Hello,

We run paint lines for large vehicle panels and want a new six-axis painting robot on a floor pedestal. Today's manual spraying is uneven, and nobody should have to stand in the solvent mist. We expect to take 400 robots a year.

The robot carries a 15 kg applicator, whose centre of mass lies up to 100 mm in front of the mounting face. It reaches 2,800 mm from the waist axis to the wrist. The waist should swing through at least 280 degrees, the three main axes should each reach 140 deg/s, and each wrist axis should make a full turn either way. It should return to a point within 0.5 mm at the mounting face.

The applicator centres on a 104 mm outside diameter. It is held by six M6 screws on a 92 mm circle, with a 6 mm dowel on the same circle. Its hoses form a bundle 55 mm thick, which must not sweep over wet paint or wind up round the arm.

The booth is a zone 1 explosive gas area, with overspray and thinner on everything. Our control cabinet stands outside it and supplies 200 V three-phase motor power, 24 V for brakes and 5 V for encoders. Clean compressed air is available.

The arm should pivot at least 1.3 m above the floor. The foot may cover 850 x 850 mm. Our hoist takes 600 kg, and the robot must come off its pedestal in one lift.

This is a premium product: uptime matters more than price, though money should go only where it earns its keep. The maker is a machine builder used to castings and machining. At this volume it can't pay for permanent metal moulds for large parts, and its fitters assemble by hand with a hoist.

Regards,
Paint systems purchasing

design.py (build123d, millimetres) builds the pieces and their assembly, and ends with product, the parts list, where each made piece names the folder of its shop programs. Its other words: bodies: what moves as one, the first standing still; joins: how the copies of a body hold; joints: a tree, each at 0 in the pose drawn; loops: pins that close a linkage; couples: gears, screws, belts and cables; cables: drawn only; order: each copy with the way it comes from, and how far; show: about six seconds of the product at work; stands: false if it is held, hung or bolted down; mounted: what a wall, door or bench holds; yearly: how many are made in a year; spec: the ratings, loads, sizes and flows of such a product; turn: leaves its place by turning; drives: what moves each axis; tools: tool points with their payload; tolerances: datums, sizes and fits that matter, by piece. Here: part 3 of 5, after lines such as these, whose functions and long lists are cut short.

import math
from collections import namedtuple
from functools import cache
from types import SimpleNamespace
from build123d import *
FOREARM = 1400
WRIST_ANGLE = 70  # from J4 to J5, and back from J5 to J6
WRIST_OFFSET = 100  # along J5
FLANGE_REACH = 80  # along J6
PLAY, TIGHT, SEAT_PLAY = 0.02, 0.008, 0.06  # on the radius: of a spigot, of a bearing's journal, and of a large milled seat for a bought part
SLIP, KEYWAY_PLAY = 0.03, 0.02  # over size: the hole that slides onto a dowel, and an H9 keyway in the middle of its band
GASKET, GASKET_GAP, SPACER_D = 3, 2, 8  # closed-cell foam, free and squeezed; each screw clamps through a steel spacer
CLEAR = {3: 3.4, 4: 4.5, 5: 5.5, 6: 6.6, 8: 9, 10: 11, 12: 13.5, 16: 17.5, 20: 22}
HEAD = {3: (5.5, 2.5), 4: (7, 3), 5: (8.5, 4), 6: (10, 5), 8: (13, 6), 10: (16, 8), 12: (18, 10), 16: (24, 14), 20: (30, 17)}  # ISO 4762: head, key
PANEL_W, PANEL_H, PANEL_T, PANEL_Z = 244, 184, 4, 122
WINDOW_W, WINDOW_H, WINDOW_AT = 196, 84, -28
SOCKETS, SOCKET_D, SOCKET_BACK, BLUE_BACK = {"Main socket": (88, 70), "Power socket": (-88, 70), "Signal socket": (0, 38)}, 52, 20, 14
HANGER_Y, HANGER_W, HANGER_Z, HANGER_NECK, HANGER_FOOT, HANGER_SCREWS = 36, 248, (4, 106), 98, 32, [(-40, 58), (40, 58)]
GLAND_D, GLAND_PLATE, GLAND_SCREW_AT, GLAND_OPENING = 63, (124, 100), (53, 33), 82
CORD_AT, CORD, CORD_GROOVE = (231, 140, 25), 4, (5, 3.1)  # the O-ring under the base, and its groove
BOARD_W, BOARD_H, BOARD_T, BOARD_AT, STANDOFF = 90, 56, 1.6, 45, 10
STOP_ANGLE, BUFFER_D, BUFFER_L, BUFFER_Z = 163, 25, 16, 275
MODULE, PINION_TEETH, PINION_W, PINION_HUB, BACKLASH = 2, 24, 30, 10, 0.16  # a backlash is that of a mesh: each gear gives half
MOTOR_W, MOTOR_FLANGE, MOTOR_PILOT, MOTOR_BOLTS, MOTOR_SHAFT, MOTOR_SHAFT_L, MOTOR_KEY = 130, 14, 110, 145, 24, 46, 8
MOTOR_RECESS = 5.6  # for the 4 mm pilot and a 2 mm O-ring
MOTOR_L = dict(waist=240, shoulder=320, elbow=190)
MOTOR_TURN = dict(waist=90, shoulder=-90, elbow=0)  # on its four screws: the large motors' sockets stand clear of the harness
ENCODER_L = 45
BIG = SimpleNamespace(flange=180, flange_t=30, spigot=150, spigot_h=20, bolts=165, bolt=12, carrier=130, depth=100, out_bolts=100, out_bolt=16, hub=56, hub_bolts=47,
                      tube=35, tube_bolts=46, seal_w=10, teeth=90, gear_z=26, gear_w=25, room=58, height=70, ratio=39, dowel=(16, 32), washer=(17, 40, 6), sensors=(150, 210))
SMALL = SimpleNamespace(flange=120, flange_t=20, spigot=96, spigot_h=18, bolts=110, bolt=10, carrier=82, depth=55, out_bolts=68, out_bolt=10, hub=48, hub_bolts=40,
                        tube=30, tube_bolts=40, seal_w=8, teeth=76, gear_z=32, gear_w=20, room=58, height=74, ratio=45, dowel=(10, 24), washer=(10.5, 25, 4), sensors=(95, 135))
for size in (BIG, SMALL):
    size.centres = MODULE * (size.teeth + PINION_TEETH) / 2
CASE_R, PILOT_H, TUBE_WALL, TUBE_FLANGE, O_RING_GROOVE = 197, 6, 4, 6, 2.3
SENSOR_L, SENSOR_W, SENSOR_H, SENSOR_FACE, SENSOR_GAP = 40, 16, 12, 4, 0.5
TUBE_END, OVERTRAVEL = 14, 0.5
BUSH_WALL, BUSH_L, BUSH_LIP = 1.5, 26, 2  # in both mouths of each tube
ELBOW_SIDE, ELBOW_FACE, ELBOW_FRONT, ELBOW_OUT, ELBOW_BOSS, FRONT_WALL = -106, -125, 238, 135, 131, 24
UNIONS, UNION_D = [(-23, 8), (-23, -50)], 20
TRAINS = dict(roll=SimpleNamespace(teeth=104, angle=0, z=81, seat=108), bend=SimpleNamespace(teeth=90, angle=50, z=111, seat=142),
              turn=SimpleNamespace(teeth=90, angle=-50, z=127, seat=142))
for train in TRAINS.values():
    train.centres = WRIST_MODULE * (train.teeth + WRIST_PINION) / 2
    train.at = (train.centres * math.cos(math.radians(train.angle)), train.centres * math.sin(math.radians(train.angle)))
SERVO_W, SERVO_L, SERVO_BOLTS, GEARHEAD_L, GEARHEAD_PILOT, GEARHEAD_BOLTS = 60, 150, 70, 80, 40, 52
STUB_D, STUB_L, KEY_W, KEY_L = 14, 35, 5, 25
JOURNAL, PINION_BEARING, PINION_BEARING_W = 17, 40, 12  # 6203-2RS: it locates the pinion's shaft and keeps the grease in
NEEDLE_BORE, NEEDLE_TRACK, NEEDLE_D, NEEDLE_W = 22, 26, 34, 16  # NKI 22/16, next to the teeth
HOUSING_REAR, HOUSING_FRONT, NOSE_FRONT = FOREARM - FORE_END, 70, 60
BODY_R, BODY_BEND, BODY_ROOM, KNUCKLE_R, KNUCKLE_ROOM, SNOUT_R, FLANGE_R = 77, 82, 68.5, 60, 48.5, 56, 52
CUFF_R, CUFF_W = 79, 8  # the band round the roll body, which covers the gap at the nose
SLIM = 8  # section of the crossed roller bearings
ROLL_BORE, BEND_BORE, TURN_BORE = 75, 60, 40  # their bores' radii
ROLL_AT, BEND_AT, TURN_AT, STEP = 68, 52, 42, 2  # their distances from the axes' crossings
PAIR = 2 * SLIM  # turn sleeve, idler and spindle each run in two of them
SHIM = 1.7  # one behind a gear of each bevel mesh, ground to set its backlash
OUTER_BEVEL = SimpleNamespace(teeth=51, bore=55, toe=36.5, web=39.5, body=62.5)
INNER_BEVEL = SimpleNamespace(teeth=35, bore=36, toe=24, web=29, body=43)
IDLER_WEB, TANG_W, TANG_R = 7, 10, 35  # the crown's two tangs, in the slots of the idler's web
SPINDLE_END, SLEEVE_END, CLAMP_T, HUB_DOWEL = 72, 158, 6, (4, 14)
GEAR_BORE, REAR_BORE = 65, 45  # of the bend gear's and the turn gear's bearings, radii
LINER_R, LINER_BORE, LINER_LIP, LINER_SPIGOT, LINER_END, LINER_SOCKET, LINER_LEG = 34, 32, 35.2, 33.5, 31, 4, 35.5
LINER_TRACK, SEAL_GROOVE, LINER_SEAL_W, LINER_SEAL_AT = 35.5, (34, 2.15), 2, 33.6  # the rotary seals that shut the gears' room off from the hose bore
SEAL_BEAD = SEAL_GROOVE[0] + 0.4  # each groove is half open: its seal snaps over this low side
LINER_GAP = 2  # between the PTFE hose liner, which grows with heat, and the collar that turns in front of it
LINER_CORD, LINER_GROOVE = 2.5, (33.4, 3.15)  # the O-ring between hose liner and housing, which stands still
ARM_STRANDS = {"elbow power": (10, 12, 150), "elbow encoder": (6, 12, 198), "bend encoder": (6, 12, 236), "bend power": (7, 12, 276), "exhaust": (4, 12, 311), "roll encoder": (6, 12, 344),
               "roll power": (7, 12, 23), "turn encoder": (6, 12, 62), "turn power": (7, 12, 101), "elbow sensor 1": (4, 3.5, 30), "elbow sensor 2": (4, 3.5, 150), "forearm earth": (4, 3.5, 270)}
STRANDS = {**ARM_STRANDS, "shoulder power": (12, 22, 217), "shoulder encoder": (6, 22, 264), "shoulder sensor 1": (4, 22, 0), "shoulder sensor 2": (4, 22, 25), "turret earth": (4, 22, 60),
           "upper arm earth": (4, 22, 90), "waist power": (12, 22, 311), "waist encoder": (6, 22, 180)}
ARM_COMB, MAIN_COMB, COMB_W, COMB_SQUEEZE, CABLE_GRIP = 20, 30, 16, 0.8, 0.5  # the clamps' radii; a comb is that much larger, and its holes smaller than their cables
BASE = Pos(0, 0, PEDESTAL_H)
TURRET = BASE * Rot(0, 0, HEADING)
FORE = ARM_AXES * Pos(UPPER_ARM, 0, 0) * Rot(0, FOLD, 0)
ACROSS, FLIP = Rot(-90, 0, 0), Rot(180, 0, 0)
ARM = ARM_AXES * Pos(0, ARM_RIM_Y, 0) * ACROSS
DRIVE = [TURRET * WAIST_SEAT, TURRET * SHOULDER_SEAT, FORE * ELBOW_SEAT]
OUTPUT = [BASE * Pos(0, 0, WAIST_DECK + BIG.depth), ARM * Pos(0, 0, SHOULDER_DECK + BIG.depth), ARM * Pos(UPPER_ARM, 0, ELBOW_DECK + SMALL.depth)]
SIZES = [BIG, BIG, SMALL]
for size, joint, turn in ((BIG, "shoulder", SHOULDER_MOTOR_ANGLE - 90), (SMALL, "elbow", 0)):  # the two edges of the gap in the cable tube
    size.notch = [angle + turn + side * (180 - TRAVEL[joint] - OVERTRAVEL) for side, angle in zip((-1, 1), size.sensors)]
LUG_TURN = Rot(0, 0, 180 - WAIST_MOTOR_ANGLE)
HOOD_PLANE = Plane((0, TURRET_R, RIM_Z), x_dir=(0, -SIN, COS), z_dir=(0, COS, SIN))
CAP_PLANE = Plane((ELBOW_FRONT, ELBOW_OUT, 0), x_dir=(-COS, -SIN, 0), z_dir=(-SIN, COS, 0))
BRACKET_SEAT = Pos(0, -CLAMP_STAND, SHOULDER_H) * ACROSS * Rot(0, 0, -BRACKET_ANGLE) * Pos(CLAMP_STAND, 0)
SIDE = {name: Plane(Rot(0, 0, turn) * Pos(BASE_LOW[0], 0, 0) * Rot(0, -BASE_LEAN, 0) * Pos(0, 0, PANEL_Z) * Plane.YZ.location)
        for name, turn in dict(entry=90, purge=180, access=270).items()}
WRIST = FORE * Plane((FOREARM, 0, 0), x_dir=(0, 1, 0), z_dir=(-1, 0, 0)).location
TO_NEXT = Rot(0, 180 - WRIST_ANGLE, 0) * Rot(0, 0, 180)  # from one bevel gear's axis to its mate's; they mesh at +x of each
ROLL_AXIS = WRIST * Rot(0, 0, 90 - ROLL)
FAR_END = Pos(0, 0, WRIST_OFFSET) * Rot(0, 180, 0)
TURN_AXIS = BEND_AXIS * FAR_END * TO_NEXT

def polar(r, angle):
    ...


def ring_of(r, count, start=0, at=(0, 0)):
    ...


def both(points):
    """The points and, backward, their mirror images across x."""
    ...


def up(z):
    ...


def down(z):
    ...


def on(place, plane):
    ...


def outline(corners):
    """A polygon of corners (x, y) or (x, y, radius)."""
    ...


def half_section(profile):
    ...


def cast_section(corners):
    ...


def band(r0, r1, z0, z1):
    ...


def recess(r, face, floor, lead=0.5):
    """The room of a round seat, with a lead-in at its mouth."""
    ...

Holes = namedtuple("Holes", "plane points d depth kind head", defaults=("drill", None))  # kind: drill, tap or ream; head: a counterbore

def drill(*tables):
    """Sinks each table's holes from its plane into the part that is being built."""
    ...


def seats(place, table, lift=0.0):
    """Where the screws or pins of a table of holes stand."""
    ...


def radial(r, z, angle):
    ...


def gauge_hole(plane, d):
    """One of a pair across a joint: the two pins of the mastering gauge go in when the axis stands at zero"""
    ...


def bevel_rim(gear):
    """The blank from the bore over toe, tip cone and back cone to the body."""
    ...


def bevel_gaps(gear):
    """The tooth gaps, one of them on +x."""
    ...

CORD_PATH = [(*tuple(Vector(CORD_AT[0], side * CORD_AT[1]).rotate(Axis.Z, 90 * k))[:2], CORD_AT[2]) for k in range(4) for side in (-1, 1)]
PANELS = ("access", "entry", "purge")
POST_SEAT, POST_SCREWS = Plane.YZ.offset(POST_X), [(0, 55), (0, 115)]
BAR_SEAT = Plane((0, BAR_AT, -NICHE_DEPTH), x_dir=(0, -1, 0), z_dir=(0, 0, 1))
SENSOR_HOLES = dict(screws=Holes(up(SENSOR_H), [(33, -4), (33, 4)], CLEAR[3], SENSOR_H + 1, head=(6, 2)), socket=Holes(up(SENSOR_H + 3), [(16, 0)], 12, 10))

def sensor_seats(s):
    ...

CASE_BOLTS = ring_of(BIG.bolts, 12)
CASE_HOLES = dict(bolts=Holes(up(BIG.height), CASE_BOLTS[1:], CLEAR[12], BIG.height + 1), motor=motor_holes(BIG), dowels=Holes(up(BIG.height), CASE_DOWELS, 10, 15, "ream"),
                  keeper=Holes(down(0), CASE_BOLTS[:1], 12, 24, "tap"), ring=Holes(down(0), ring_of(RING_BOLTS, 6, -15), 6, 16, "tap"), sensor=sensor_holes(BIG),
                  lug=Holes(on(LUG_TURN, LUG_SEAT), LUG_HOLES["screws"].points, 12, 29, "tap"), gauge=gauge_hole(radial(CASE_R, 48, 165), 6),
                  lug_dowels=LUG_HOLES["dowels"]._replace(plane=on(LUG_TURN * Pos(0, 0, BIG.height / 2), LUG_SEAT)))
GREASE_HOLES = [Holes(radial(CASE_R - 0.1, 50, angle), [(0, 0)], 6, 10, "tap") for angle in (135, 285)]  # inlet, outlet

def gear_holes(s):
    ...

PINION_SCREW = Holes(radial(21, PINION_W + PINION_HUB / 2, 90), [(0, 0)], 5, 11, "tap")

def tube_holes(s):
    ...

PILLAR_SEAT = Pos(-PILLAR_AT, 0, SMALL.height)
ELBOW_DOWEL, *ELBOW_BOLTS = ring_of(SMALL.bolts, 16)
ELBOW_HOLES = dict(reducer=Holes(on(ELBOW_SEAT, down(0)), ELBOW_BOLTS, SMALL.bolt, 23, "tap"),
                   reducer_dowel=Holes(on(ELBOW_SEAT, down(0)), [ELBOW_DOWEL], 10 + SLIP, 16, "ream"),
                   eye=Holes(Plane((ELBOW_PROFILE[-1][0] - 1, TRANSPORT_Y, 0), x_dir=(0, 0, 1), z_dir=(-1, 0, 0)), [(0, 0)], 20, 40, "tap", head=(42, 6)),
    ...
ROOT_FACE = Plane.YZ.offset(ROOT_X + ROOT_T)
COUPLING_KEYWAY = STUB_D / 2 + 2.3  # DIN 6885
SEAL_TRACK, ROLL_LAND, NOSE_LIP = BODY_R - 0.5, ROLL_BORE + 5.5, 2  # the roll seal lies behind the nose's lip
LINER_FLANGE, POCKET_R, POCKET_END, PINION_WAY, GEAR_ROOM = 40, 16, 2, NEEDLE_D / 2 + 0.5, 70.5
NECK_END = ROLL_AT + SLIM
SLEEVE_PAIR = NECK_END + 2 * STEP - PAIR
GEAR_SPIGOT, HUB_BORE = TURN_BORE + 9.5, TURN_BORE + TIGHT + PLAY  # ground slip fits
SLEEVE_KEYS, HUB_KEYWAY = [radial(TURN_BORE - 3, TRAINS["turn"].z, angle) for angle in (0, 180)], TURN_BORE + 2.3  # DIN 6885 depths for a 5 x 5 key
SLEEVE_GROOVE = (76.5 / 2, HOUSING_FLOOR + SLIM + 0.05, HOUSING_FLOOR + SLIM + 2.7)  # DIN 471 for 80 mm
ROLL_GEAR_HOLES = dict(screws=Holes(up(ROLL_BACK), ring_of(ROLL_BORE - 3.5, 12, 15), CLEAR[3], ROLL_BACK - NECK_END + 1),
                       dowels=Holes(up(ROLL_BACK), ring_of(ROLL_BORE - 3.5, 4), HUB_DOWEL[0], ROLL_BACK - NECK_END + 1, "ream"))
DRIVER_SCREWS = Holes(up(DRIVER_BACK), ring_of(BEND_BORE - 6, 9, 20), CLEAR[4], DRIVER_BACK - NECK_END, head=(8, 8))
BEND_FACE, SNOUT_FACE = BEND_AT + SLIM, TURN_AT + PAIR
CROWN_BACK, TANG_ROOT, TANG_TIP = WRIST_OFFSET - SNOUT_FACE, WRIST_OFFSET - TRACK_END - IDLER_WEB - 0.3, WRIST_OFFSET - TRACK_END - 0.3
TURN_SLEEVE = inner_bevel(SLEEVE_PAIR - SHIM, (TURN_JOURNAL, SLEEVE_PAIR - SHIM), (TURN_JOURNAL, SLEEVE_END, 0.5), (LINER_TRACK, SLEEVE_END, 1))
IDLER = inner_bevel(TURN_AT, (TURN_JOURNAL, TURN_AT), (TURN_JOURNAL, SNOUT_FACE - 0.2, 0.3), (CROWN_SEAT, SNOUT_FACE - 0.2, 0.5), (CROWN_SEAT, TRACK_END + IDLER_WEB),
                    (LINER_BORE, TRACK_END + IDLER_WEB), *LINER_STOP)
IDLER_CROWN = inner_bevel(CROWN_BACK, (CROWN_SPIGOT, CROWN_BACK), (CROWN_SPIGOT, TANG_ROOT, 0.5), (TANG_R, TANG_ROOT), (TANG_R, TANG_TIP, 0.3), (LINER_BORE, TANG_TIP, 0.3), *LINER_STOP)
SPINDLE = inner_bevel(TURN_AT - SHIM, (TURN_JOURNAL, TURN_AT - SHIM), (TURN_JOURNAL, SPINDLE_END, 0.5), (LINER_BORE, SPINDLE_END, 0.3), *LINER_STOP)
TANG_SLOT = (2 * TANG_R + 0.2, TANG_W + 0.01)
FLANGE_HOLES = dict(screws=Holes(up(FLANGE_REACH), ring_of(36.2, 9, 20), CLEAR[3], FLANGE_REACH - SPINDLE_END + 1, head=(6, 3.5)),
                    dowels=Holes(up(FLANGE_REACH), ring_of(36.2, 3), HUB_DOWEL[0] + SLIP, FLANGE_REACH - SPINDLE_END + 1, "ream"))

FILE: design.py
SPINDLE_HOLES = dict(screws=Holes(up(SPINDLE_END), FLANGE_HOLES["screws"].points, 3, 9, "tap"), dowels=Holes(up(SPINDLE_END), FLANGE_HOLES["dowels"].points, HUB_DOWEL[0], 7, "ream"))
BEND_SLEEVE = [*bevel_rim(OUTER_BEVEL), (OUTER_BEVEL.body, ROLL_AT + STEP - SHIM), (BEND_BORE + TIGHT, ROLL_AT + STEP - SHIM), (BEND_BORE + TIGHT, NECK_END + STEP, 0.5),
               (TURN_BORE + SLIM, NECK_END + STEP, 0.5), (TURN_BORE + SLIM, SLEEVE_PAIR), (TURN_BORE + 6, SLEEVE_PAIR), (TURN_BORE + 6, SLEEVE_PAIR - 6, 0.5), (OUTER_BEVEL.bore, SLEEVE_PAIR - 6)]
BEND_SLEEVE_HOLES = Holes(up(NECK_END + STEP), [(-x, -y) for x, y in DRIVER_SCREWS.points], 4, 10, "tap")
BEND_BEVEL = [*bevel_rim(OUTER_BEVEL), (OUTER_BEVEL.body, BEND_AT), (TURN_BORE + SLIM, BEND_AT, 0.3), (TURN_BORE + SLIM, TURN_AT), (TURN_BORE + 6, TURN_AT),
              (TURN_BORE + 6, OUTER_BEVEL.web), (OUTER_BEVEL.bore, OUTER_BEVEL.web)]
BEND_BEVEL_HOLES = dict(screws=Holes(down(OUTER_BEVEL.web), ring_of(TURN_BORE + 11.9, 12, 15), CLEAR[3], BEND_AT - OUTER_BEVEL.web + 1, head=(6, 5.5)),
                        dowels=Holes(up(BEND_AT), ring_of(TURN_BORE + 12.5, 4), HUB_DOWEL[0], BEND_AT - OUTER_BEVEL.web + 1, "ream"))


def bevel(profile, gear, holes=()):
    with BuildPart() as ring:
        revolve(Rot(0, 0, 180) * half_section(profile), Axis.Z)
        add(bevel_gaps(gear), mode=Mode.SUBTRACT)
        drill(*holes)
    return ring.part


def make_bend_sleeve():
    return bevel(BEND_SLEEVE, OUTER_BEVEL, [BEND_SLEEVE_HOLES])


def make_bend_bevel():
    return bevel(BEND_BEVEL, OUTER_BEVEL, BEND_BEVEL_HOLES.values())


def make_turn_sleeve():
    with BuildPart() as sleeve:
        add(bevel(TURN_SLEEVE, INNER_BEVEL))
        revolve(half_section(band(SLEEVE_GROOVE[0], REAR_BORE, *SLEEVE_GROOVE[1:])), Axis.Z, mode=Mode.SUBTRACT)
        with BuildSketch(*SLEEVE_KEYS):
            SlotOverall(KEY_L, KEY_W)
        extrude(amount=KEY_W, mode=Mode.SUBTRACT)
    return sleeve.part


def make_idler():
    with BuildPart() as idler:
        add(bevel(IDLER, INNER_BEVEL))
        Box(*TANG_SLOT, 2 * SNOUT_FACE, mode=Mode.SUBTRACT)
    return idler.part


def make_idler_crown():
    with BuildPart() as crown:
        add(bevel(IDLER_CROWN, INNER_BEVEL))
        with BuildSketch(up(TANG_ROOT)):
            Circle(TURN_BORE)
            Rectangle(3 * TURN_BORE, TANG_W, mode=Mode.SUBTRACT)
        extrude(amount=IDLER_WEB, mode=Mode.SUBTRACT)
    return crown.part


def make_spindle():
    return bevel(SPINDLE, INNER_BEVEL, SPINDLE_HOLES.values())


def shim(bore):
    return turned(band(bore + 0.2, bore + 3, 0, SHIM))


def make_bend_shim():
    return shim(BEND_BORE)


def make_turn_shim():
    return shim(TURN_BORE)


SNOUT_LAND, CUFF_FRONT = TURN_BORE + 6.5, NOSE_FRONT - 1 - CUFF_W
COLLAR = BEND_FACE + CLAMP_T + 1
SNOUT = FAR_END * TO_NEXT
BEND_RING = [(BEND_BORE + 6, BEND_FACE, 0.3), (BODY_R - 1, BEND_FACE), (BODY_R - 1, BEND_FACE + CLAMP_T, 0.3), (BEND_BORE + 3, BEND_FACE + CLAMP_T), (BEND_BORE + 3, BEND_FACE + 4), (BEND_BORE + 6, BEND_FACE + 4)]
BEND_RING_HOLES = Holes(up(BEND_FACE + CLAMP_T), ring_of(BEND_BORE + 12, 12, 15), CLEAR[3], CLAMP_T + 1, head=(6, 3))  # the bend body is turned to reach those under its snout
TURN_RING = [(TURN_BORE + 6, SNOUT_FACE, 0.3), (SNOUT_R, SNOUT_FACE), (SNOUT_R, SNOUT_FACE + CLAMP_T, 0.3), (TURN_BORE + 3.5, SNOUT_FACE + CLAMP_T), (TURN_BORE + 3.5, SNOUT_FACE + 4), (TURN_BORE + 6, SNOUT_FACE + 4)]
TURN_RING_HOLES = Holes(up(SNOUT_FACE + CLAMP_T), ring_of(TURN_BORE + 11.8, 6, 30), CLEAR[3], CLAMP_T + 1, head=(6, 3))
ROLL_BODY_HOLES = dict(dowels=Holes(up(NECK_END), ROLL_GEAR_HOLES["dowels"].points, HUB_DOWEL[0] + SLIP, 7, "ream"), screws=Holes(up(NECK_END), ROLL_GEAR_HOLES["screws"].points, 3, 10, "tap"),
                       ring=Holes(on(TO_NEXT, up(BEND_FACE)), BEND_RING_HOLES.points, 3, 8, "tap"),
                       roll=gauge_hole(radial(CUFF_R, CUFF_FRONT + CUFF_W / 2, 90), 3), bend=gauge_hole(on(TO_NEXT, radial(BODY_R, 54, 90)), 3))
BEND_BODY_HOLES = dict(dowels=Holes(down(BEND_AT), BEND_BEVEL_HOLES["dowels"].points, HUB_DOWEL[0] + SLIP, 7, "ream"), screws=Holes(down(BEND_AT), BEND_BEVEL_HOLES["screws"].points, 3, 10, "tap"),
                       ring=Holes(on(SNOUT, up(SNOUT_FACE)), TURN_RING_HOLES.points, 3, 8, "tap"), grease=Holes(on(SNOUT, radial(SNOUT_R, 30, 100)), [(0, 0)], 6, 11, "tap"),
                       bend=gauge_hole(radial(BEND_BORE + 4, COLLAR + 6, 90), 3), turn=gauge_hole(on(SNOUT, radial(SNOUT_R, TURN_AT - 4, 240)), 3))


def axis_of(place):
    return Axis(place.position, Plane(place).z_dir)


def pipe_bend(r, back, front, radius=BODY_BEND):
    """A round section swept from one wrist axis to the next."""
    tangent = radius * math.tan(math.radians(WRIST_ANGLE / 2))
    with BuildPart() as bend:
        with BuildSketch(up(tangent)) as round_end:
            Circle(r)
        revolve(axis=Axis((radius, 0, tangent), (0, -1, 0)), revolution_arc=WRIST_ANGLE)
        extrude(round_end.sketch, back - tangent)
        extrude(TO_NEXT * round_end.sketch, front - tangent)
    return bend.part


def roll_body_casting(stock=0):
    land = BEND_BORE + 6 - stock
    with BuildPart() as body:
        add(pipe_bend(BODY_R, NECK_END + stock, BEND_FACE + stock))
        add(pipe_bend(BODY_ROOM, NECK_END + 10, BEND_FACE + 10), mode=Mode.SUBTRACT)
        revolve(half_section(band(land, BODY_ROOM + 3, NOSE_FRONT + 2, NECK_END + stock)), Axis.Z)
        revolve(half_section(band(BODY_R - 2, CUFF_R, CUFF_FRONT, NECK_END + stock)), Axis.Z)  # the seal's track is turned out of it
        revolve(TO_NEXT * half_section(band(land, BODY_ROOM + 3, BEND_AT - 3.5, BEND_FACE + stock)), axis_of(TO_NEXT))
    return body.part


def make_roll_body():
    with BuildPart() as body:
        add(roll_body_casting())
        neck = [(90, NOSE_FRONT - 1), (SEAL_TRACK, NOSE_FRONT - 1), (SEAL_TRACK, ROLL_AT), (ROLL_BORE, ROLL_AT), (ROLL_BORE, NECK_END - 0.5), (ROLL_BORE - 0.5, NECK_END), (90, NECK_END)]
        revolve(half_section(neck), Axis.Z, mode=Mode.SUBTRACT)
        revolve(half_section(recess(BEND_BORE + SLIM, NECK_END, ROLL_AT + STEP)), Axis.Z, mode=Mode.SUBTRACT)
        revolve(TO_NEXT * half_section(recess(BEND_BORE + SLIM, BEND_FACE, BEND_AT)), axis_of(TO_NEXT), mode=Mode.SUBTRACT)
        drill(*ROLL_BODY_HOLES.values())
    return body.part


def thimble(r_end, r, z):
    """A round end at the second crossing, on a neck that begins at z."""
    with BuildSketch(Plane.XZ) as sketch:
        with BuildLine():
            Polyline((0, WRIST_OFFSET + r), (0, z), (r_end, z), (r_end, COLLAR + 2), (r, WRIST_OFFSET))
            RadiusArc((r, WRIST_OFFSET), (0, WRIST_OFFSET + r), -r)
        make_face()
    return sketch.sketch


def bend_body_skin(stock=0):
    with BuildPart() as skin:
        revolve(thimble(BEND_BORE + 4, KNUCKLE_R, BEND_AT - stock), Axis.Z)
        revolve(SNOUT * half_section(band(0, SNOUT_R, 0, SNOUT_FACE + stock)), axis_of(SNOUT))
    return skin.part


def bend_body_room(stock=0):
    land = SNOUT_LAND - stock
    with BuildPart() as room:
        revolve(thimble(KNUCKLE_ROOM - 1, KNUCKLE_ROOM + 3, BEND_FACE + 4), Axis.Z)
        revolve(half_section(band(0, land, BEND_AT - 10, COLLAR)), Axis.Z)
        revolve(SNOUT * half_section([(0, 0), (KNUCKLE_ROOM, 0), (KNUCKLE_ROOM, TURN_AT - 8), (land, TURN_AT - 6 + stock), (land, SNOUT_FACE + 10), (0, SNOUT_FACE + 10)]), axis_of(SNOUT))
    return room.part


def make_bend_body():
    with BuildPart() as body:
        add(bend_body_skin())
        add(bend_body_room(), mode=Mode.SUBTRACT)
        neck = [(90, BEND_AT), (BEND_BORE - 0.5, BEND_AT), (BEND_BORE, BEND_AT + 0.5), (BEND_BORE, BEND_FACE), (BEND_BORE + 2.5, BEND_FACE), (BEND_BORE + 2.5, COLLAR), (90, COLLAR)]
        revolve(half_section(neck), Axis.Z, mode=Mode.SUBTRACT)
        revolve(half_section(recess(TURN_BORE + SLIM, BEND_AT, TURN_AT + PAIR)), Axis.Z, mode=Mode.SUBTRACT)
        revolve(SNOUT * half_section(recess(TURN_BORE + SLIM, SNOUT_FACE, TURN_AT)), axis_of(SNOUT), mode=Mode.SUBTRACT)
        drill(*BEND_BODY_HOLES.values())
    return body.part


def turned(profile, *holes):
    with BuildPart() as part:
        revolve(half_section(profile), Axis.Z)
        drill(*holes)
    return part.part


def make_bend_ring():
    return turned(BEND_RING, BEND_RING_HOLES)


def make_turn_ring():
    return turned(TURN_RING, TURN_RING_HOLES)


# The applicator's face: a 104 h7 pilot, six M6 and a 6 H7 dowel hole on a 92 circle, round the 64 hose bore.
TOOL_FLANGE = [(HUB_BORE, SNOUT_FACE, 0.5), (TURN_BORE + 3, SNOUT_FACE, 0.5), (TURN_BORE + 3, SNOUT_FACE + CLAMP_T + 1), (FLANGE_R, SNOUT_FACE + CLAMP_T + 1, 0.5), (FLANGE_R, FLANGE_REACH, 2),
               (LINER_BORE, FLANGE_REACH, 0.3), (LINER_BORE, SPINDLE_END), (HUB_BORE, SPINDLE_END)]
TOOL_HOLES = [Holes(up(FLANGE_REACH), ring_of(46, 6, 30), 6, 9, "tap"), Holes(up(FLANGE_REACH), [(46, 0)], 6, 7, "ream"), gauge_hole(radial(FLANGE_R, SPINDLE_END, 60), 3)]
SLEEVE_SEAL_AT, LINER_CORD_AT = SLEEVE_END - 5, HOUSING_REAR - 12  # the hose liner's seal runs in the turn sleeve's rear end, near the flange that centres it
LINER_FRONT = LINER_LEG + LINER_GAP
HOSE_LINER = [(LINER_BORE, LINER_FRONT, 0.5), (SEAL_BEAD, LINER_FRONT, 0.8), (SEAL_BEAD, SLEEVE_SEAL_AT), (LINER_LIP, SLEEVE_SEAL_AT), (LINER_LIP, HOUSING_REAR - 5),
              (LINER_FLANGE - PLAY, HOUSING_REAR - 5, 0.5), (LINER_FLANGE - PLAY, HOUSING_REAR), (LINER_BORE, HOUSING_REAR, 2)]
# A collar is a plain bearing in a gear's bore, with 0.06 of play and its land on the greased side of the seal
COLLAR_R, COLLAR_SOCKET, COLLAR_FRONT = LINER_TRACK - 0.03, LINER_SPIGOT + 0.2, LINER_END - LINER_SOCKET

LINER_COLLAR = [(COLLAR_SOCKET, COLLAR_FRONT, 0.3), (COLLAR_SOCKET + 1, COLLAR_FRONT), (COLLAR_R, COLLAR_FRONT + 2.5), (COLLAR_R, LINER_SEAL_AT), (SEAL_BEAD, LINER_SEAL_AT),
                (SEAL_BEAD, LINER_LEG, 0.5), (LINER_BORE, LINER_LEG, 0.5), (LINER_BORE, LINER_END), (COLLAR_SOCKET, LINER_END)]


def make_tool_flange():
    return turned(TOOL_FLANGE, *TOOL_HOLES, *FLANGE_HOLES.values())


def groove_at(size, z):
    return (size[0], z - size[1] / 2, z + size[1] / 2)


HOSE_LINER_GROOVES, COLLAR_GROOVE = [groove_at(SEAL_GROOVE, SLEEVE_SEAL_AT), groove_at(LINER_GROOVE, LINER_CORD_AT)], groove_at(SEAL_GROOVE, LINER_SEAL_AT)


def grooved(profile, *grooves):
    with BuildPart() as part:
        revolve(half_section(profile), Axis.Z)
        for r, *sides in grooves:
            revolve(half_section(band(r, 2 * r, *sides)), Axis.Z, mode=Mode.SUBTRACT)
    return part.part


def make_hose_liner():
    return grooved(HOSE_LINER, *HOSE_LINER_GROOVES)


def make_liner_collar():
    return grooved(LINER_COLLAR, COLLAR_GROOVE)


def make_liner_bend():
    """Keeps hoses and fingers off the bevel teeth, and the grease on them. A collar is bonded on each leg with epoxy, in a jig; on their two crossing axes it can neither turn nor shift"""
    with BuildPart() as liner:
        add(pipe_bend(LINER_R, COLLAR_FRONT - 0.5, COLLAR_FRONT - 0.5, INNER_BEVEL.bore))
        for place in (Pos(0, 0, 0), TO_NEXT):
            revolve(place * half_section(band(0, LINER_SPIGOT, COLLAR_FRONT - 1, LINER_END)), axis_of(place))
        add(pipe_bend(LINER_BORE, LINER_LEG, LINER_LEG, INNER_BEVEL.bore), mode=Mode.SUBTRACT)
    return liner.part


# ---------------------------------------------------------------- harness combs
def comb(r, strands):
    """A rubber core for a harness clamp, with a hole for each cable. It is threaded on where the cables are left dry, and the clamp squeezes it onto them"""
    with BuildPart() as core:
        with BuildSketch():
            Circle(r + COMB_SQUEEZE)
            for d, *at in strands.values():
                with Locations(polar(*at)):
                    Circle((d - CABLE_GRIP) / 2, mode=Mode.SUBTRACT)
        extrude(amount=COMB_W)
    return core.part


def make_arm_comb():
    return comb(ARM_COMB, ARM_STRANDS)


def make_main_comb():
    return comb(MAIN_COMB, STRANDS)


# ---------------------------------------------------------------- bought parts
@cache
def make_screw(d, length, button=False):
    """ISO 4762, or ISO 7380 with a button head."""
    (head, key), r, tip = HEAD[d], d / 2, min(0.12 * d, 0.6)
    top = [(0.95 * d, 0), (0.95 * d, 0.08 * d), (0.72 * d, 0.36 * d), (0.38 * d, 0.55 * d)] if button else [(head / 2, 0), (head / 2, d, 0.1 * d)]
    with BuildPart() as screw:
        revolve(half_section([(0, -length), (r, -length, tip), (r, 0), *top, (0, top[-1][1])]), Axis.Z)
        with BuildSketch(up(top[-1][1])):
            RegularPolygon((key - button) / 2, 6, major_radius=False)
        extrude(amount=-0.55 * top[-1][1], mode=Mode.SUBTRACT)
    return screw.part


def make_set_screw(d, length):
    with BuildPart() as screw:
        revolve(half_section([(0, -length), (d / 2, -length, 0.6), (d / 2, 0), (0, 0)]), Axis.Z)
        with BuildSketch():
            RegularPolygon(d / 4, 6, major_radius=False)
        extrude(amount=-0.4 * length, mode=Mode.SUBTRACT)
    return screw.part


@cache
def make_dowel(d, length):
    return turned([(0, 0), (d / 2, 0, d / 10), (d / 2, length, d / 10), (0, length)])


SHANK_GRIP = 0.03  # s6: over size, where a diamond pin is pressed in


def make_diamond_pin(d, length, head, land):
    """Round where it is pressed in. The head bears on two lands, at +y and -y, so its hole may lie off along x."""
    edge, shank, neck = math.sqrt(d ** 2 - land ** 2) / 2, (d + SHANK_GRIP) / 2, length - head - 0.5
    with BuildPart() as pin:
        revolve(half_section([(0, 0), (shank, 0, 0.5), (shank, neck), (d / 2, neck), (d / 2, length, 1), (0, length)]), Axis.Z)
        with BuildSketch(up(length)):
            Circle(d)
            add(outline(both([(-0.35 * d, 0), (-land / 2, -edge), (0, -0.75 * d), (land / 2, -edge), (0.35 * d, 0)])), mode=Mode.SUBTRACT)
        extrude(amount=-head, mode=Mode.SUBTRACT)
    return pin.part


def make_washer(bore, d, t):
    return turned(band(bore / 2, d / 2, 0, t))


LOCK_WASHER = (5.6 / 2, 9.2 / 2, 0, 1.2)  # DIN 127 B for M5, pressed flat


def make_lock_washer():
    with BuildPart() as washer:
        revolve(half_section(band(*LOCK_WASHER)), Axis.Z)
        with Locations(Pos(LOCK_WASHER[1], 0, LOCK_WASHER[3] / 2) * Rot(30, 0, 0)):
            Box(5, 0.3, 5, mode=Mode.SUBTRACT)
    return washer.part


def hexagon_part(profile, flats, z, height):
    with BuildPart() as part:
        with BuildSketch(up(z)):
            RegularPolygon(flats / 2, 6, major_radius=False)
            if profile[0][0]:
                Circle(profile[0][0], mode=Mode.SUBTRACT)
        extrude(amount=height)
        revolve(half_section(profile), Axis.Z)
    return part.part


REDUCER_DOWEL = Holes(up(0), [ELBOW_DOWEL], 10, 15, "ream")


def reducer_holes(s):
    return dict(case=Holes(down(-s.flange_t), CASE_BOLTS if s is BIG else ELBOW_BOLTS, CLEAR[s.bolt], s.flange_t + 1),
                output=Holes(down(-s.depth), ring_of(s.out_bolts, 12, 15), s.out_bolt, 2 * s.out_bolt, "tap"), tube=Holes(down(-s.depth), tube_holes(s).points, 5, 12, "tap"),
                output_dowel=Holes(down(-s.depth), [(s.out_bolts, 0)], s.dowel[0] + SLIP, s.dowel[1] / 2, "ream"),
                gear=Holes(up(s.gear_z + 3), gear_holes(s)["screws"].points, 6, 12, "tap"), dowel=Holes(up(s.gear_z + 3), gear_holes(s)["dowel"].points, 6 + SLIP, 11, "ream"))


def make_reducer_case(s):
    """The pin ring, with the tracks of the two main bearings and the output seal, and an O-ring groove in its flange."""
    r, low = s.carrier + 0.03, 12 - s.depth
    groove = [(s.spigot + 6, 0), (s.spigot + 6, -O_RING_GROOVE), (s.spigot + 2, -O_RING_GROOVE), (s.spigot + 2, 0)]
    return turned([(r, low), (s.spigot - 3, low, 2), (s.spigot - 3, -s.flange_t), (s.flange, -s.flange_t, 1), (s.flange, 0), *groove, (s.spigot - PLAY, 0), (s.spigot - PLAY, s.spigot_h, 1),
                   (s.hub + 0.03, s.spigot_h), (s.hub + 0.03, s.spigot_h - 4), (r, s.spigot_h - 4), (r, 2), (r - 8, -6), (r - 8, low + 22), (r, low + 14)],
                  reducer_holes(s)["case"], *[REDUCER_DOWEL] * (s is SMALL))


def make_reducer_output(s):
    r, low, holes = s.carrier - PLAY, 12 - s.depth, reducer_holes(s)
    return turned([(s.tube + 0.05, -s.depth), (r, -s.depth, 1), (r, low + 14), (r - 8, low + 22), (r - 8, -6), (r, 2), (r, s.spigot_h - 5), (s.hub + 0.03, s.spigot_h - 5), (s.hub + 0.03, -10),
                   (s.hub + 6, -10), (s.hub + 6, -25), (s.tube + 0.05, -25)], holes["output"], holes["output_dowel"], holes["tube"])


def make_reducer_input(s):
    r, holes = s.hub - PLAY, reducer_holes(s)
    return turned([(s.tube + 2, -24.95), (r + 5, -24.95), (r + 5, -10.05), (r, -10.05), (r, s.gear_z + 3, 0.5), (s.tube + 2, s.gear_z + 3)], holes["gear"], holes["dowel"])


def servo(w, length, side=0):
    """Sizes of a servo motor with its face on z = 0, its shaft below and its two sockets at -x. side: the way along y that an M40 power socket faces."""
    if w == MOTOR_W:
        end = length - ENCODER_L
        box, sockets = (33, 60, 36, end - 36), [Holes(down(end - 36), [(-80, y)], 23, 12) for y in (-15, 15)]
        if side:
            box = (54, 60, 50, end - 50)
            sockets = [Holes(Plane((-88, 30 * side, end - 25), z_dir=(0, side, 0)), [(0, 0)], 40, 12), Holes(down(end - 50), [(-88, 12 * side)], 23, 12)]
        return SimpleNamespace(w=w, length=length, end=end, flange=MOTOR_FLANGE, pilot=MOTOR_PILOT, shaft=MOTOR_SHAFT, reach=MOTOR_SHAFT_L, box=box, sockets=sockets,
                               bolts=Holes(up(MOTOR_FLANGE), ring_of(MOTOR_BOLTS / 2, 4, 45), CLEAR[8], MOTOR_FLANGE))
    return SimpleNamespace(w=w, length=length, end=length - 26, flange=7, pilot=50, shaft=STUB_D, reach=28, box=(25, 40, 26, 12),
                           bolts=Holes(up(7), ring_of(SERVO_BOLTS / 2, 4, 45), CLEAR[5], 7), sockets=[Holes(up(38), [(-41, y)], 12, 10) for y in (-10, 10)])


def rotor_profile(m, gap):
    """Shaft, magnets, brake disc and encoder disc."""
    r, core = m.shaft / 2 - PLAY + gap, 0.27 * m.w + gap
    discs = [(0.2 * m.w, m.end - 0.4 * m.w), (m.end - 0.2 * m.w, m.end - 0.14 * m.w), (m.end + 10, m.end + 13)]
    return [(r, -4), *[p for a, b in discs for p in ((r, a - gap), (core, a - gap), (core, b + gap), (r, b + gap))][:-1], (0, m.end + 13 + gap)]


def make_motor_stator(m):
    with BuildPart() as motor:
        with BuildSketch():
            RectangleRounded(m.w, m.w, 0.11 * m.w)
        extrude(amount=m.flange)
        with BuildSketch():
            RegularPolygon(0.48 * m.w, 8, major_radius=False, rotation=22.5)
        extrude(amount=m.end)
        revolve(half_section([(0, -4), (m.pilot / 2 - PLAY, -4, 0.5), (m.pilot / 2 - PLAY, 1), (0.34 * m.w, 1), (0.34 * m.w, m.length, 4), (0, m.length)]), Axis.Z)
        with Locations((4 - m.w / 2, 0, m.box[3])):
            Box(*m.box[:3], align=(Align.MAX, Align.CENTER, Align.MIN))
        revolve(half_section([(0, -4), *rotor_profile(m, 0.05)]), Axis.Z, mode=Mode.SUBTRACT)
        drill(m.bolts, *m.sockets)
    return motor.part


def keyed(profile, d, key, height, z, length):
    """A bought shaft with its key on +x."""
    with BuildPart() as shaft:
        revolve(half_section(profile), Axis.Z)
        with BuildSketch(radial(d / 2 - 3, z, 0)):
            SlotOverall(length, key - 2 * PLAY)
        extrude(amount=3 + height)
    return shaft.part


def make_motor_rotor(m):
    profile = [(0, -m.reach), (m.shaft / 2 - PLAY, -m.reach, 1), *rotor_profile(m, 0)[1:]]
    return keyed(profile, m.shaft, *((MOTOR_KEY, 3) if m.w == MOTOR_W else (KEY_W, 2)), -m.reach / 2 - 2, m.reach - 10)


GEARHEAD_HOLES = [Holes(down(0), ring_of(GEARHEAD_BOLTS / 2, 4, 45), 5, 11, "tap"), Holes(up(GEARHEAD_L), ring_of(SERVO_BOLTS / 2, 4, 45), 5, 11, "tap")]


def make_gearhead_case():
    with BuildPart() as case:
        with BuildSketch(up(GEARHEAD_L - 22)):
            RectangleRounded(SERVO_W, SERVO_W, 5)
        extrude(amount=22)
        revolve(half_section([(0, -3), (GEARHEAD_PILOT / 2 - PLAY, -3, 0.5), (GEARHEAD_PILOT / 2 - PLAY, 0), (SERVO_W / 2 - 0.2, 0), (SERVO_W / 2 - 0.2, 60), (0, 60)]), Axis.Z)
        room = [(0, -3), (8.55, -3), (8.55, 18), (21, 18), (21, 46), (14.05, 46), (14.05, 54), (17, 54), (17, 62), (14.05, 62), (14.05, 75), (25, 75), (25, GEARHEAD_L), (0, GEARHEAD_L)]
        revolve(half_section(room), Axis.Z, mode=Mode.SUBTRACT)
        drill(*GEARHEAD_HOLES)
    return case.part


def make_gearhead_output():
    r = STUB_D / 2 - PLAY
    return keyed([(0, -STUB_L), (r, -STUB_L, 1), (r, -5), (8.5, -5), (8.5, 18.05), (20.5, 18.05), (20.5, 45.95), (0, 45.95)], STUB_D, KEY_W, 2, -20, KEY_L)


def make_gearhead_input():
    with BuildPart() as hub:
        revolve(half_section([(0, 46.5), (14, 46.5), (14, 54.05), (16.5, 54.05), (16.5, 61.95), (14, 61.95), (14, 75), (STUB_D / 2, 75), (STUB_D / 2, 51.9), (0, 51.9)]), Axis.Z)
        with Locations((0, 0, 52)):
            Box(COUPLING_KEYWAY, KEY_W, 30, align=(Align.MIN, Align.CENTER, Align.MIN), mode=Mode.SUBTRACT)
    return hub.part


def make_inner_ring(r):
    """Of a slim crossed roller bearing, with its rollers."""
    return turned([(r, 0, 0.4), (r + 3, 0), (r + 3, 1.5), (r + 5.9, SLIM / 2), (r + 3, SLIM - 1.5), (r + 3, SLIM), (r, SLIM, 0.4)])


def make_outer_ring(r):
    return turned([(r + 5, 0), (r + SLIM, 0, 0.4), (r + SLIM, SLIM, 0.4), (r + 5, SLIM), (r + 5, 4.82), (r + 5.95, SLIM / 2), (r + 5, 3.18)])


BALL_PATH, BALL_ROW = (JOURNAL + PINION_BEARING) / 4 - 1.5, PINION_BEARING_W / 2


def make_ball_inner_ring():
    r, z = BALL_PATH, BALL_ROW
    return turned([(JOURNAL / 2, 0, 0.6), (r, 0), (r, z - 1), (r + 0.8, z - 0.8), (r + 0.8, z + 0.8), (r, z + 1), (r, PINION_BEARING_W), (JOURNAL / 2, PINION_BEARING_W, 0.6)])


def make_ball_outer_ring():
    r, z = BALL_PATH + 0.25, BALL_ROW
    return turned([(r, 0), (PINION_BEARING / 2, 0, 0.6), (PINION_BEARING / 2, PINION_BEARING_W, 0.6), (r, PINION_BEARING_W), (r, z + 0.97), (r + 0.58, z + 0.82), (r + 0.58, z - 0.82), (r, z - 0.97)])


def make_needle_inner_ring():
    return turned([(NEEDLE_BORE / 2, 0, 0.3), (NEEDLE_TRACK / 2, 0, 0.3), (NEEDLE_TRACK / 2, NEEDLE_W, 0.3), (NEEDLE_BORE / 2, NEEDLE_W, 0.3)])


def make_needle_outer_ring():
    """With its needles."""
    return turned([(NEEDLE_TRACK / 2 + PLAY, 0), (NEEDLE_D / 2, 0, 0.3), (NEEDLE_D / 2, NEEDLE_W, 0.3), (NEEDLE_TRACK / 2 + PLAY, NEEDLE_W)])


def make_lip_seal(lip, seat, w):
    """As fitted: it is sold 0.2 to 0.3 tight on its seat, and its lip is sprung onto the track."""
    shape = [(0.25, 0), (0.93, 0), (1, 0.1), (1, 1), (0.72, 1), (0.72, 0.3), (0.4, 0.3), (0.3, 0.95), (0.2, 0.95), (0, 0.8), (0, 0.65)]
    return turned([(lip + a * (seat - lip), b * w) for a, b in shape])


def make_circlip(groove, width, t):
    with BuildPart() as clip:
        with BuildSketch():
            Circle(groove[0] + width)
            Circle(groove[0], mode=Mode.SUBTRACT)
            Rectangle(2 * groove[0], 2 * t, align=(Align.MIN, Align.CENTER), mode=Mode.SUBTRACT)
        extrude(amount=t)
    return clip.part


def make_key():
    with BuildPart() as key:
        with BuildSketch():
            SlotOverall(KEY_L, KEY_W)
        extrude(amount=KEY_W)
    return key.part


PLUG_L, PLUG_PITCH = {40: 70, 23: 34, 12: 26}, {40: 1.5, 23: 1, 12: 1}


def make_plug(d):
    r, length = d / 2, PLUG_L[d]
    return turned([(0, -8), (r, -8, 0.5), (r, 0), (r + 2, 0), (r + 2, 14, 1), (r, 14), (r - 0.5, length, 1), (0, length)])


def make_base_socket():
    with BuildPart() as socket:
        with BuildSketch():
            RectangleRounded(64, 64, 6)
            with PolarLocations(35, 4, 45):
                Circle(CLEAR[4] / 2, mode=Mode.SUBTRACT)
        extrude(amount=4)
        r = SOCKET_D / 2 - 0.5
        revolve(half_section([(0, -SOCKET_BACK), (r, -SOCKET_BACK, 1), (r, 28, 1), (r - 3, 28), (r - 3, 10), (0, 10)]), Axis.Z)
        with Locations((0, r - 3, 18)):  # its key
            Box(4, 4, 16)
    return socket.part


def make_purge_valve():
    with BuildPart() as valve:
        revolve(half_section([(5, 0), (8, 0), (8, 22, 1), (5, 22)]), Axis.Z)
        Box(36, 60, 40, align=(Align.CENTER, Align.CENTER, Align.MAX))
        with Locations((0, -12, -40)):
            Cylinder(14, 26, align=(Align.CENTER, Align.CENTER, Align.MAX))
    return valve.part


def make_pressure_switch():
    return turned([(0, -40), (19, -40, 2), (19, 0), (8, 0), (8, 16, 1), (2, 16), (2, 2), (0, 2)])


def make_blue_socket():
    return turned([(0, -BLUE_BACK), (12, -BLUE_BACK, 1), (12, 0), (8, 0), (8, 18, 0.5), (6.5, 18), (6.5, 8), (0, 8)])


def make_cable_gland():
    """Its split seal is shut by blanks until the cabinet's cables are laid in."""
    r = GLAND_D / 2
    return hexagon_part([(0, -12), (r, -12, 1), (r, 1), (r + 2, 1), (r + 2, 34, 5), (r - 6, 34), (r - 6, 28), (0, 28)], GLAND_D + 7, 0, 8)


def make_panel_nut(d):
    return hexagon_part(band(d / 2, d / 2 + 2, 0, 5), d + 6, 0, 5)


def make_hose_union():
    """A bulkhead union, sealed under its head; its outer end is shut until a hose is plugged in."""
    return hexagon_part([(0, -14), (8, -14, 1), (8, -1), (UNION_D / 2, -1), (UNION_D / 2, 13, 1), (5, 13, 1), (5, 2), (0, 2)], 24, -5, 5)


def make_o_ring(bore, cord):
    with BuildPart() as ring:
        Torus((bore + cord) / 2, cord / 2)
    return ring.part


def make_base_seal():
    """An O-ring, as it lies in its groove."""
    path = outline(CORD_PATH).wire()
    with BuildPart() as ring:
        with BuildSketch(Plane(path @ 0, z_dir=path % 0)):
            Circle(CORD / 2)
        sweep(path=path)
    return ring.part


def make_gasket_spacer():
    return turned(band(2.65, SPACER_D / 2, 0, GASKET_GAP))


def make_loom_clamp(r, stand):
    """A two-piece ring that two screws draw shut, on a pillar with an M8 stud."""
    with BuildPart() as clamp:
        add(hexagon_part([(0, -10), (4, -10, 0.6), (4, 1), (0, 1)], 13, 0, stand - r - 1))
        with Locations((0, 0, stand)):
            Box(COMB_W, 2 * r + 26, 6)
            Cylinder(r + 3, COMB_W, rotation=(0, 90, 0))
            Cylinder(r, COMB_W, rotation=(0, 90, 0), mode=Mode.SUBTRACT)
            with GridLocations(0, 2 * r + 17, 1, 2):
                Cylinder(4, 12)
    return clamp.part


def make_tube_bush(s):
    """Keeps the harness off a cable tube's steel mouth."""
    r = s.tube - TUBE_WALL
    with BuildPart() as bush:
        revolve(cast_section([(r - BUSH_WALL, -BUSH_L, 0.5), (r, -BUSH_L, 0.5), (r, 0), (s.tube - 0.5, 0), (s.tube - 0.5, BUSH_LIP), (r - BUSH_WALL, BUSH_LIP, 3)]), Axis.Z)
    return bush.part


LUG_END = (22, 0, 3)


def make_earth_lug():
    with BuildPart() as lug:
        with BuildSketch():
            Circle(5)
            Rectangle(16, 4, align=(Align.MIN, Align.CENTER))
            Circle(2.65, mode=Mode.SUBTRACT)
        extrude(amount=1)
        with BuildSketch(Plane(LUG_END, z_dir=(-1, 0, 0))):
            Circle(2.8)
        extrude(amount=11)
    return lug.part


def make_standoff():
    with BuildPart() as standoff:
        add(hexagon_part(band(0, 1.5, -4, 1), 5.5, 0, STANDOFF))
        with Locations((0, 0, STANDOFF)):
            Hole(1.5, 7)
    return standoff.part


def make_grease_nipple():
    return hexagon_part([(0, -5.5), (3, -5.5, 0.5), (3, 3), (2, 5), (3.2, 7), (2.2, 10), (0, 10)], 7, 0, 3)


EXHAUST_INLET, EXHAUST_SOCKET = -19, Holes(down(-40), [(0, 0)], 12, 10)


def make_exhaust_valve():
    """The purge air goes in by the cross holes of its stem and lifts a poppet, which works a switch"""
    with BuildPart() as valve:
        add(hexagon_part([(0, -40), (10, -40, 1), (10, -10), (11, -10, 0.5), (11, 0), (13.5, 0), (13.5, 2), (11.5, 2), (11.5, 28, 2), (8, 28), (8, 20), (0, 20)], 24, 2, 6))
        with Locations((0, 0, EXHAUST_INLET)):
            Cylinder(6, 30, rotation=(0, 90, 0), mode=Mode.SUBTRACT)
        drill(EXHAUST_SOCKET)
    return valve.part


def make_limit_sensor():
    with BuildPart() as sensor:
        extrude(outline(both([(0, -SENSOR_FACE / 2), (6, -SENSOR_W / 2), (SENSOR_L, -SENSOR_W / 2, 1)])), SENSOR_H)
        with BuildSketch(SENSOR_HOLES["socket"].plane), Locations(*SENSOR_HOLES["socket"].points):
            Circle(7.5)
        extrude(amount=-SENSOR_H)
        drill(*SENSOR_HOLES.values())
    return sensor.part


def make_buffer():
    return turned([(0, -9), (3, -9, 0.5), (3, 0), (BUFFER_D / 2, 0), (BUFFER_D / 2 - 1, BUFFER_L, 1), (0, BUFFER_L)])


def make_eye_bolt(d, length, collar, ring):
    """DIN 580: the eye is as wide inside as the collar is across."""
    with BuildPart() as eye:
        revolve(half_section([(0, -length), (d / 2, -length, 1), (d / 2, 0), (collar / 2, 0), (collar / 2 - 2.5, 0.75 * d), (0, 0.75 * d)]), Axis.Z)
        with Locations(Pos(0, 0, ring / 2 + 0.5) * Rot(90, 0, 0)):
            Torus((ring + collar) / 4, (ring - collar) / 4)
    return eye.part


# ---------------------------------------------------------------- where each copy stands, and on which body
MAIN, GREASE = ("waist", "shoulder", "elbow"), ("Grease nipple", "Grease plug")
MOTORS = {name: servo(MOTOR_W, MOTOR_L[name], side) for name, side in zip(MAIN, (-1, -1, 0))}
WRIST_MOTOR = servo(SERVO_W, SERVO_L)
MOTOR_AT = {name: at * Pos(s.centres, 0, s.height) * Rot(0, 0, MOTOR_TURN[name]) for name, at, s in zip(MAIN, DRIVE, SIZES)}
MOTOR_AT.update({name: WRIST * Pos(*t.at, FOREARM - ELBOW_FRONT + GEARHEAD_L) for name, t in TRAINS.items()})
PANEL = {name: BASE * SIDE[name].location * Pos(0, 0, GASKET_GAP) for name in PANELS}
BOARD = PANEL["purge"] * Pos(BOARD_AT, WINDOW_AT, -STANDOFF) * Rot(0, 180, 0)
HANGER, BAR = BASE * Plane((0, HANGER_Y, 0), x_dir=(-1, 0, 0), z_dir=(0, 1, 0)).location, BASE * SIDE["access"].location * BAR_SEAT.location
GLAND = PANEL["entry"] * Pos(0, WINDOW_AT, PANEL_T + GASKET_GAP)
POST, LUG, PILLAR, BRACKET = BASE * POST_SEAT.location, DRIVE[0] * LUG_TURN, DRIVE[2] * PILLAR_SEAT, TURRET * BRACKET_SEAT
SENSORS = {body: [at * seat for seat in sensor_seats(s)] for body, at, s in (("turret", DRIVE[1], BIG), ("forearm", DRIVE[2], SMALL))}
EXHAUST = seats(FORE, ELBOW_HOLES["vent"])[0]
HOOD, CAP, COVER = TURRET * HOOD_PLANE.location, FORE * CAP_PLANE.location, ARM * FLIP
MOTOR_PLATE, PORT_PLATE = FORE * Plane.YZ.offset(ELBOW_FRONT).location, FORE * ROOT_FACE.location
ON_GASKET, HALF_TURN = Pos(0, 0, GASKET_GAP), Rot(0, 0, 180)
SLEEVE_AXIS, SPINDLE_AXIS = ROLL_AXIS * HALF_TURN, TURN_AXIS * HALF_TURN
PLACES, BODIES, JOINS = {}, {"base": []}, []


def point(place, *at):
    return list((place * Pos(*at)).position)


def way(place, sign=1):
    return list(Plane(place).z_dir * sign)


def new(name, body, *places):
    """Enters copies of a piece and gives their names."""
    first = len(PLACES.setdefault(name, []))
    PLACES[name] += places
    names = [f"{name}-{first + k + 1}" for k in range(len(places))]
    BODIES.setdefault(body, []).extend(names)
    return names


def copies(name, piece):
    return [place * piece for place in PLACES[name]]


def put(names, place=None, travel=0):
    """A step of assembly: the copies come down the z of place, or up it if travel is negative."""
    return {"put": names, "from": way(place, math.copysign(1, travel)), "travel": abs(travel)} if travel else {"put": names}


def fit(name, body, places, travel, into=None, how="press"):
    """Enters copies that go in along their own axis."""
    names = new(name, body, *places)
    JOINS.extend([n, into, how] for n in names if into)
    return put(names, places[0], travel)


def group(name, steps, place, travel):
    return [{"group": name, "steps": steps}, put(["@" + name], place, travel)]


def bearing(name, inner, outer, place, travel):
    """inner, outer: the body of each ring and, unless the ring is only clamped, the copy that it is pressed on or in."""
    rings = new(name + " inner ring", inner[0], place) + new(name + " outer ring", outer[0], place)
    JOINS.extend([ring, seat[1], "press"] for ring, seat in zip(rings, (inner, outer)) if seat[1])
    return put(rings, place, travel)


def reducer_steps(k, housing, link):
    """Reducer, centre gear and O-ring. Gear and link bring their dowels with them, so no pressing goes through the reducer's bearings."""
    s, at, name, gear = SIZES[k], DRIVE[k], ("Main", "Main", "Elbow")[k], MAIN[k] + " gear"
    unit = new(name + " reducer case", housing, at) + new(name + " reducer output", link, OUTPUT[k]) + new(name + " reducer input", gear, at)
    wheel = new("Centre gear" if s is BIG else "Elbow gear", gear, at)
    return [put(unit), *group(gear, [put(wheel), fit("Gear dowel", gear, seats(at, gear_holes(s)["dowel"], -20), -30, wheel[0])], at, 40),
            fit("Gear screw", gear, seats(at, gear_holes(s)["screws"]), 40), fit(name + " O-ring", housing, [along(at, 1.5 - O_RING_GROOVE)], 70)]


def output_dowel(k, link):
    """It clocks a link on its reducer, and is pressed into the bare casting."""
    s = SIZES[k]
    return fit("Main output dowel" if s is BIG else "Elbow output dowel", link, seats(OUTPUT[k], reducer_holes(s)["output_dowel"], -s.dowel[1] / 2), -30, link.capitalize() + "-1")


def dowel_pair(name, body, places, into):
    """A round pin, and a diamond pin whose lands stand square to the line between the two."""
    first, second = places
    x, y, _ = (second.inverse() * first).position
    return [fit(name + " dowel", body, [first], 30, into), fit(name + " diamond pin", body, [second * Rot(0, 0, math.degrees(math.atan2(y, x)))], 30, into)]


def motor_steps(k, housing, link):
    """Cable tube with its bushes, and motor with its pinion."""
    s, m, at, rotor, name = SIZES[k], MOTORS[MAIN[k]], MOTOR_AT[MAIN[k]], MAIN[k] + " rotor", MAIN[k].title()
    meshed = at * Rot(0, 0, 180 / PINION_TEETH)
    pinion = meshed * Pos(0, 0, -MOTOR_SHAFT_L)
    tube = fit("Cable tube" if s is BIG else "Elbow tube", link, [OUTPUT[k]], -200)
    return [tube, fit("Tube screw", link, seats(OUTPUT[k], tube_holes(s)), 30),
            *[fit("Tube bush" if s is BIG else "Elbow bush", link, [mouth], 40, tube["put"][0]) for mouth in (along(OUTPUT[k], s.height + TUBE_END), along(OUTPUT[k], -s.depth - TUBE_FLANGE) * FLIP)],
            fit("Motor O-ring", housing, [along(at, 1 - MOTOR_RECESS)], 20),
            *group(MAIN[k] + " motor", [put(new(name + " motor", housing, at) + new(name + " rotor", rotor, meshed)), fit("Motor pinion", rotor, [pinion], -60),
                                        fit("Pinion set screw", rotor, seats(pinion, PINION_SCREW, -1 - PLAY), 20)], at, 80),
            fit("Motor screw", housing, seats(at, m.bolts), m.length + 30)]


def main_drive(k, link):
    """The waist's or the shoulder's drive, built aside and bolted to the turret. Its motor and sockets go in by the middle of the window, and move over before the dowels enter."""
    at, case = DRIVE[k], f"Gear case-{k + 1}"
    bolts = seats(at, reducer_holes(BIG)["case"])
    across = Vector(point(at, -BIG.centres, math.copysign(12, MOTOR_TURN[MAIN[k]]), 0)) - at.position
    return [{"group": MAIN[k] + " drive", "steps": [
        *reducer_steps(k, "turret", link), fit("Gear case", "turret", [at], 80), fit("Keeper screw", "turret", bolts[:1], 130),
        fit("Tube seal", "turret", [at * Pos(0, 0, BIG.height) * FLIP], -20, case), *dowel_pair("Case", "turret", seats(at, CASE_HOLES["dowels"], -15), case),
        *[fit(name, "turret", seats(at, t), 20) for name, t in zip(GREASE, GREASE_HOLES)], *motor_steps(k, "turret", link)]},
        {"put": [f"@{MAIN[k]} drive"], "path": [way(at, -22), list(across), way(at, -430)]}, fit("Case bolt", "turret", bolts[1:], 200)]


def plug(piece, body, at, moves):
    """A plug comes in through the opening under hood or cap, and at last along its axis."""
    frame = TURRET if body == "turret" else FORE
    return {"put": new(piece, body, at), "path": [way(at, 12), *[list(Vector(point(frame, *move)) - frame.position) for move in moves]]}


def plugs(name, body):
    m, steps = MOTORS.get(name, WRIST_MOTOR), []
    names = {40: ("Main plug", "Encoder plug"), 23: ("Power plug", "Encoder plug"), 12: ("Wrist power plug", "Wrist encoder plug")}[m.sockets[0].d]
    for piece, socket in list(zip(names, m.sockets))[::-1]:
        at = seats(MOTOR_AT[name], socket)[0]
        aside = math.copysign(48, (FORE.inverse() * at).position.Z)
        moves = dict(waist=[(100, 0, 0), (0, 0, 55), (0, 400, 0)], shoulder=[(-60, 0, 20), (0, 300, 0)], elbow=[(0, 0, aside), (0, 250, 0)],
                     roll=[(0, -15, 0), (-115, 0, 0), (0, 0, aside), (0, 250, 0)]).get(name, [(-115, 0, 0), (0, 250, 0)])
        steps.append(plug(piece, body, at, [(0, 400, 0)] if piece == "Main plug" else moves))
    return steps


def limit_sensors(body):
    return [fit("Limit sensor", body, SENSORS[body], 30), fit("Sensor screw", body, [screw for at in SENSORS[body] for screw in seats(at, SENSOR_HOLES["screws"])], 30)]


def on_washers(screw, washer, body, places, travel):
    return [fit(washer, body, places, travel), fit(screw, body, [along(at, WASHERS[washer][2]) for at in places], travel)]

def cover_screws(name, body, places, travel):
    """Two of a cover's screws earth it, through contact washers on seats that are left bare."""
    half = len(places) // 2
    return [fit("Contact washer", body, places[::half], travel), fit(name, body, [at if k % half else along(at, WASHERS["Contact washer"][2]) for k, at in enumerate(places)], travel)]


def flush_plugs(name, body, place, tables):
    return [fit(name, body, seats(place, t, -1), 20) for t in tables]


def spacers(body, place, points):
    return fit("Gasket spacer", body, [place * Pos(*p) for p in points], 30)
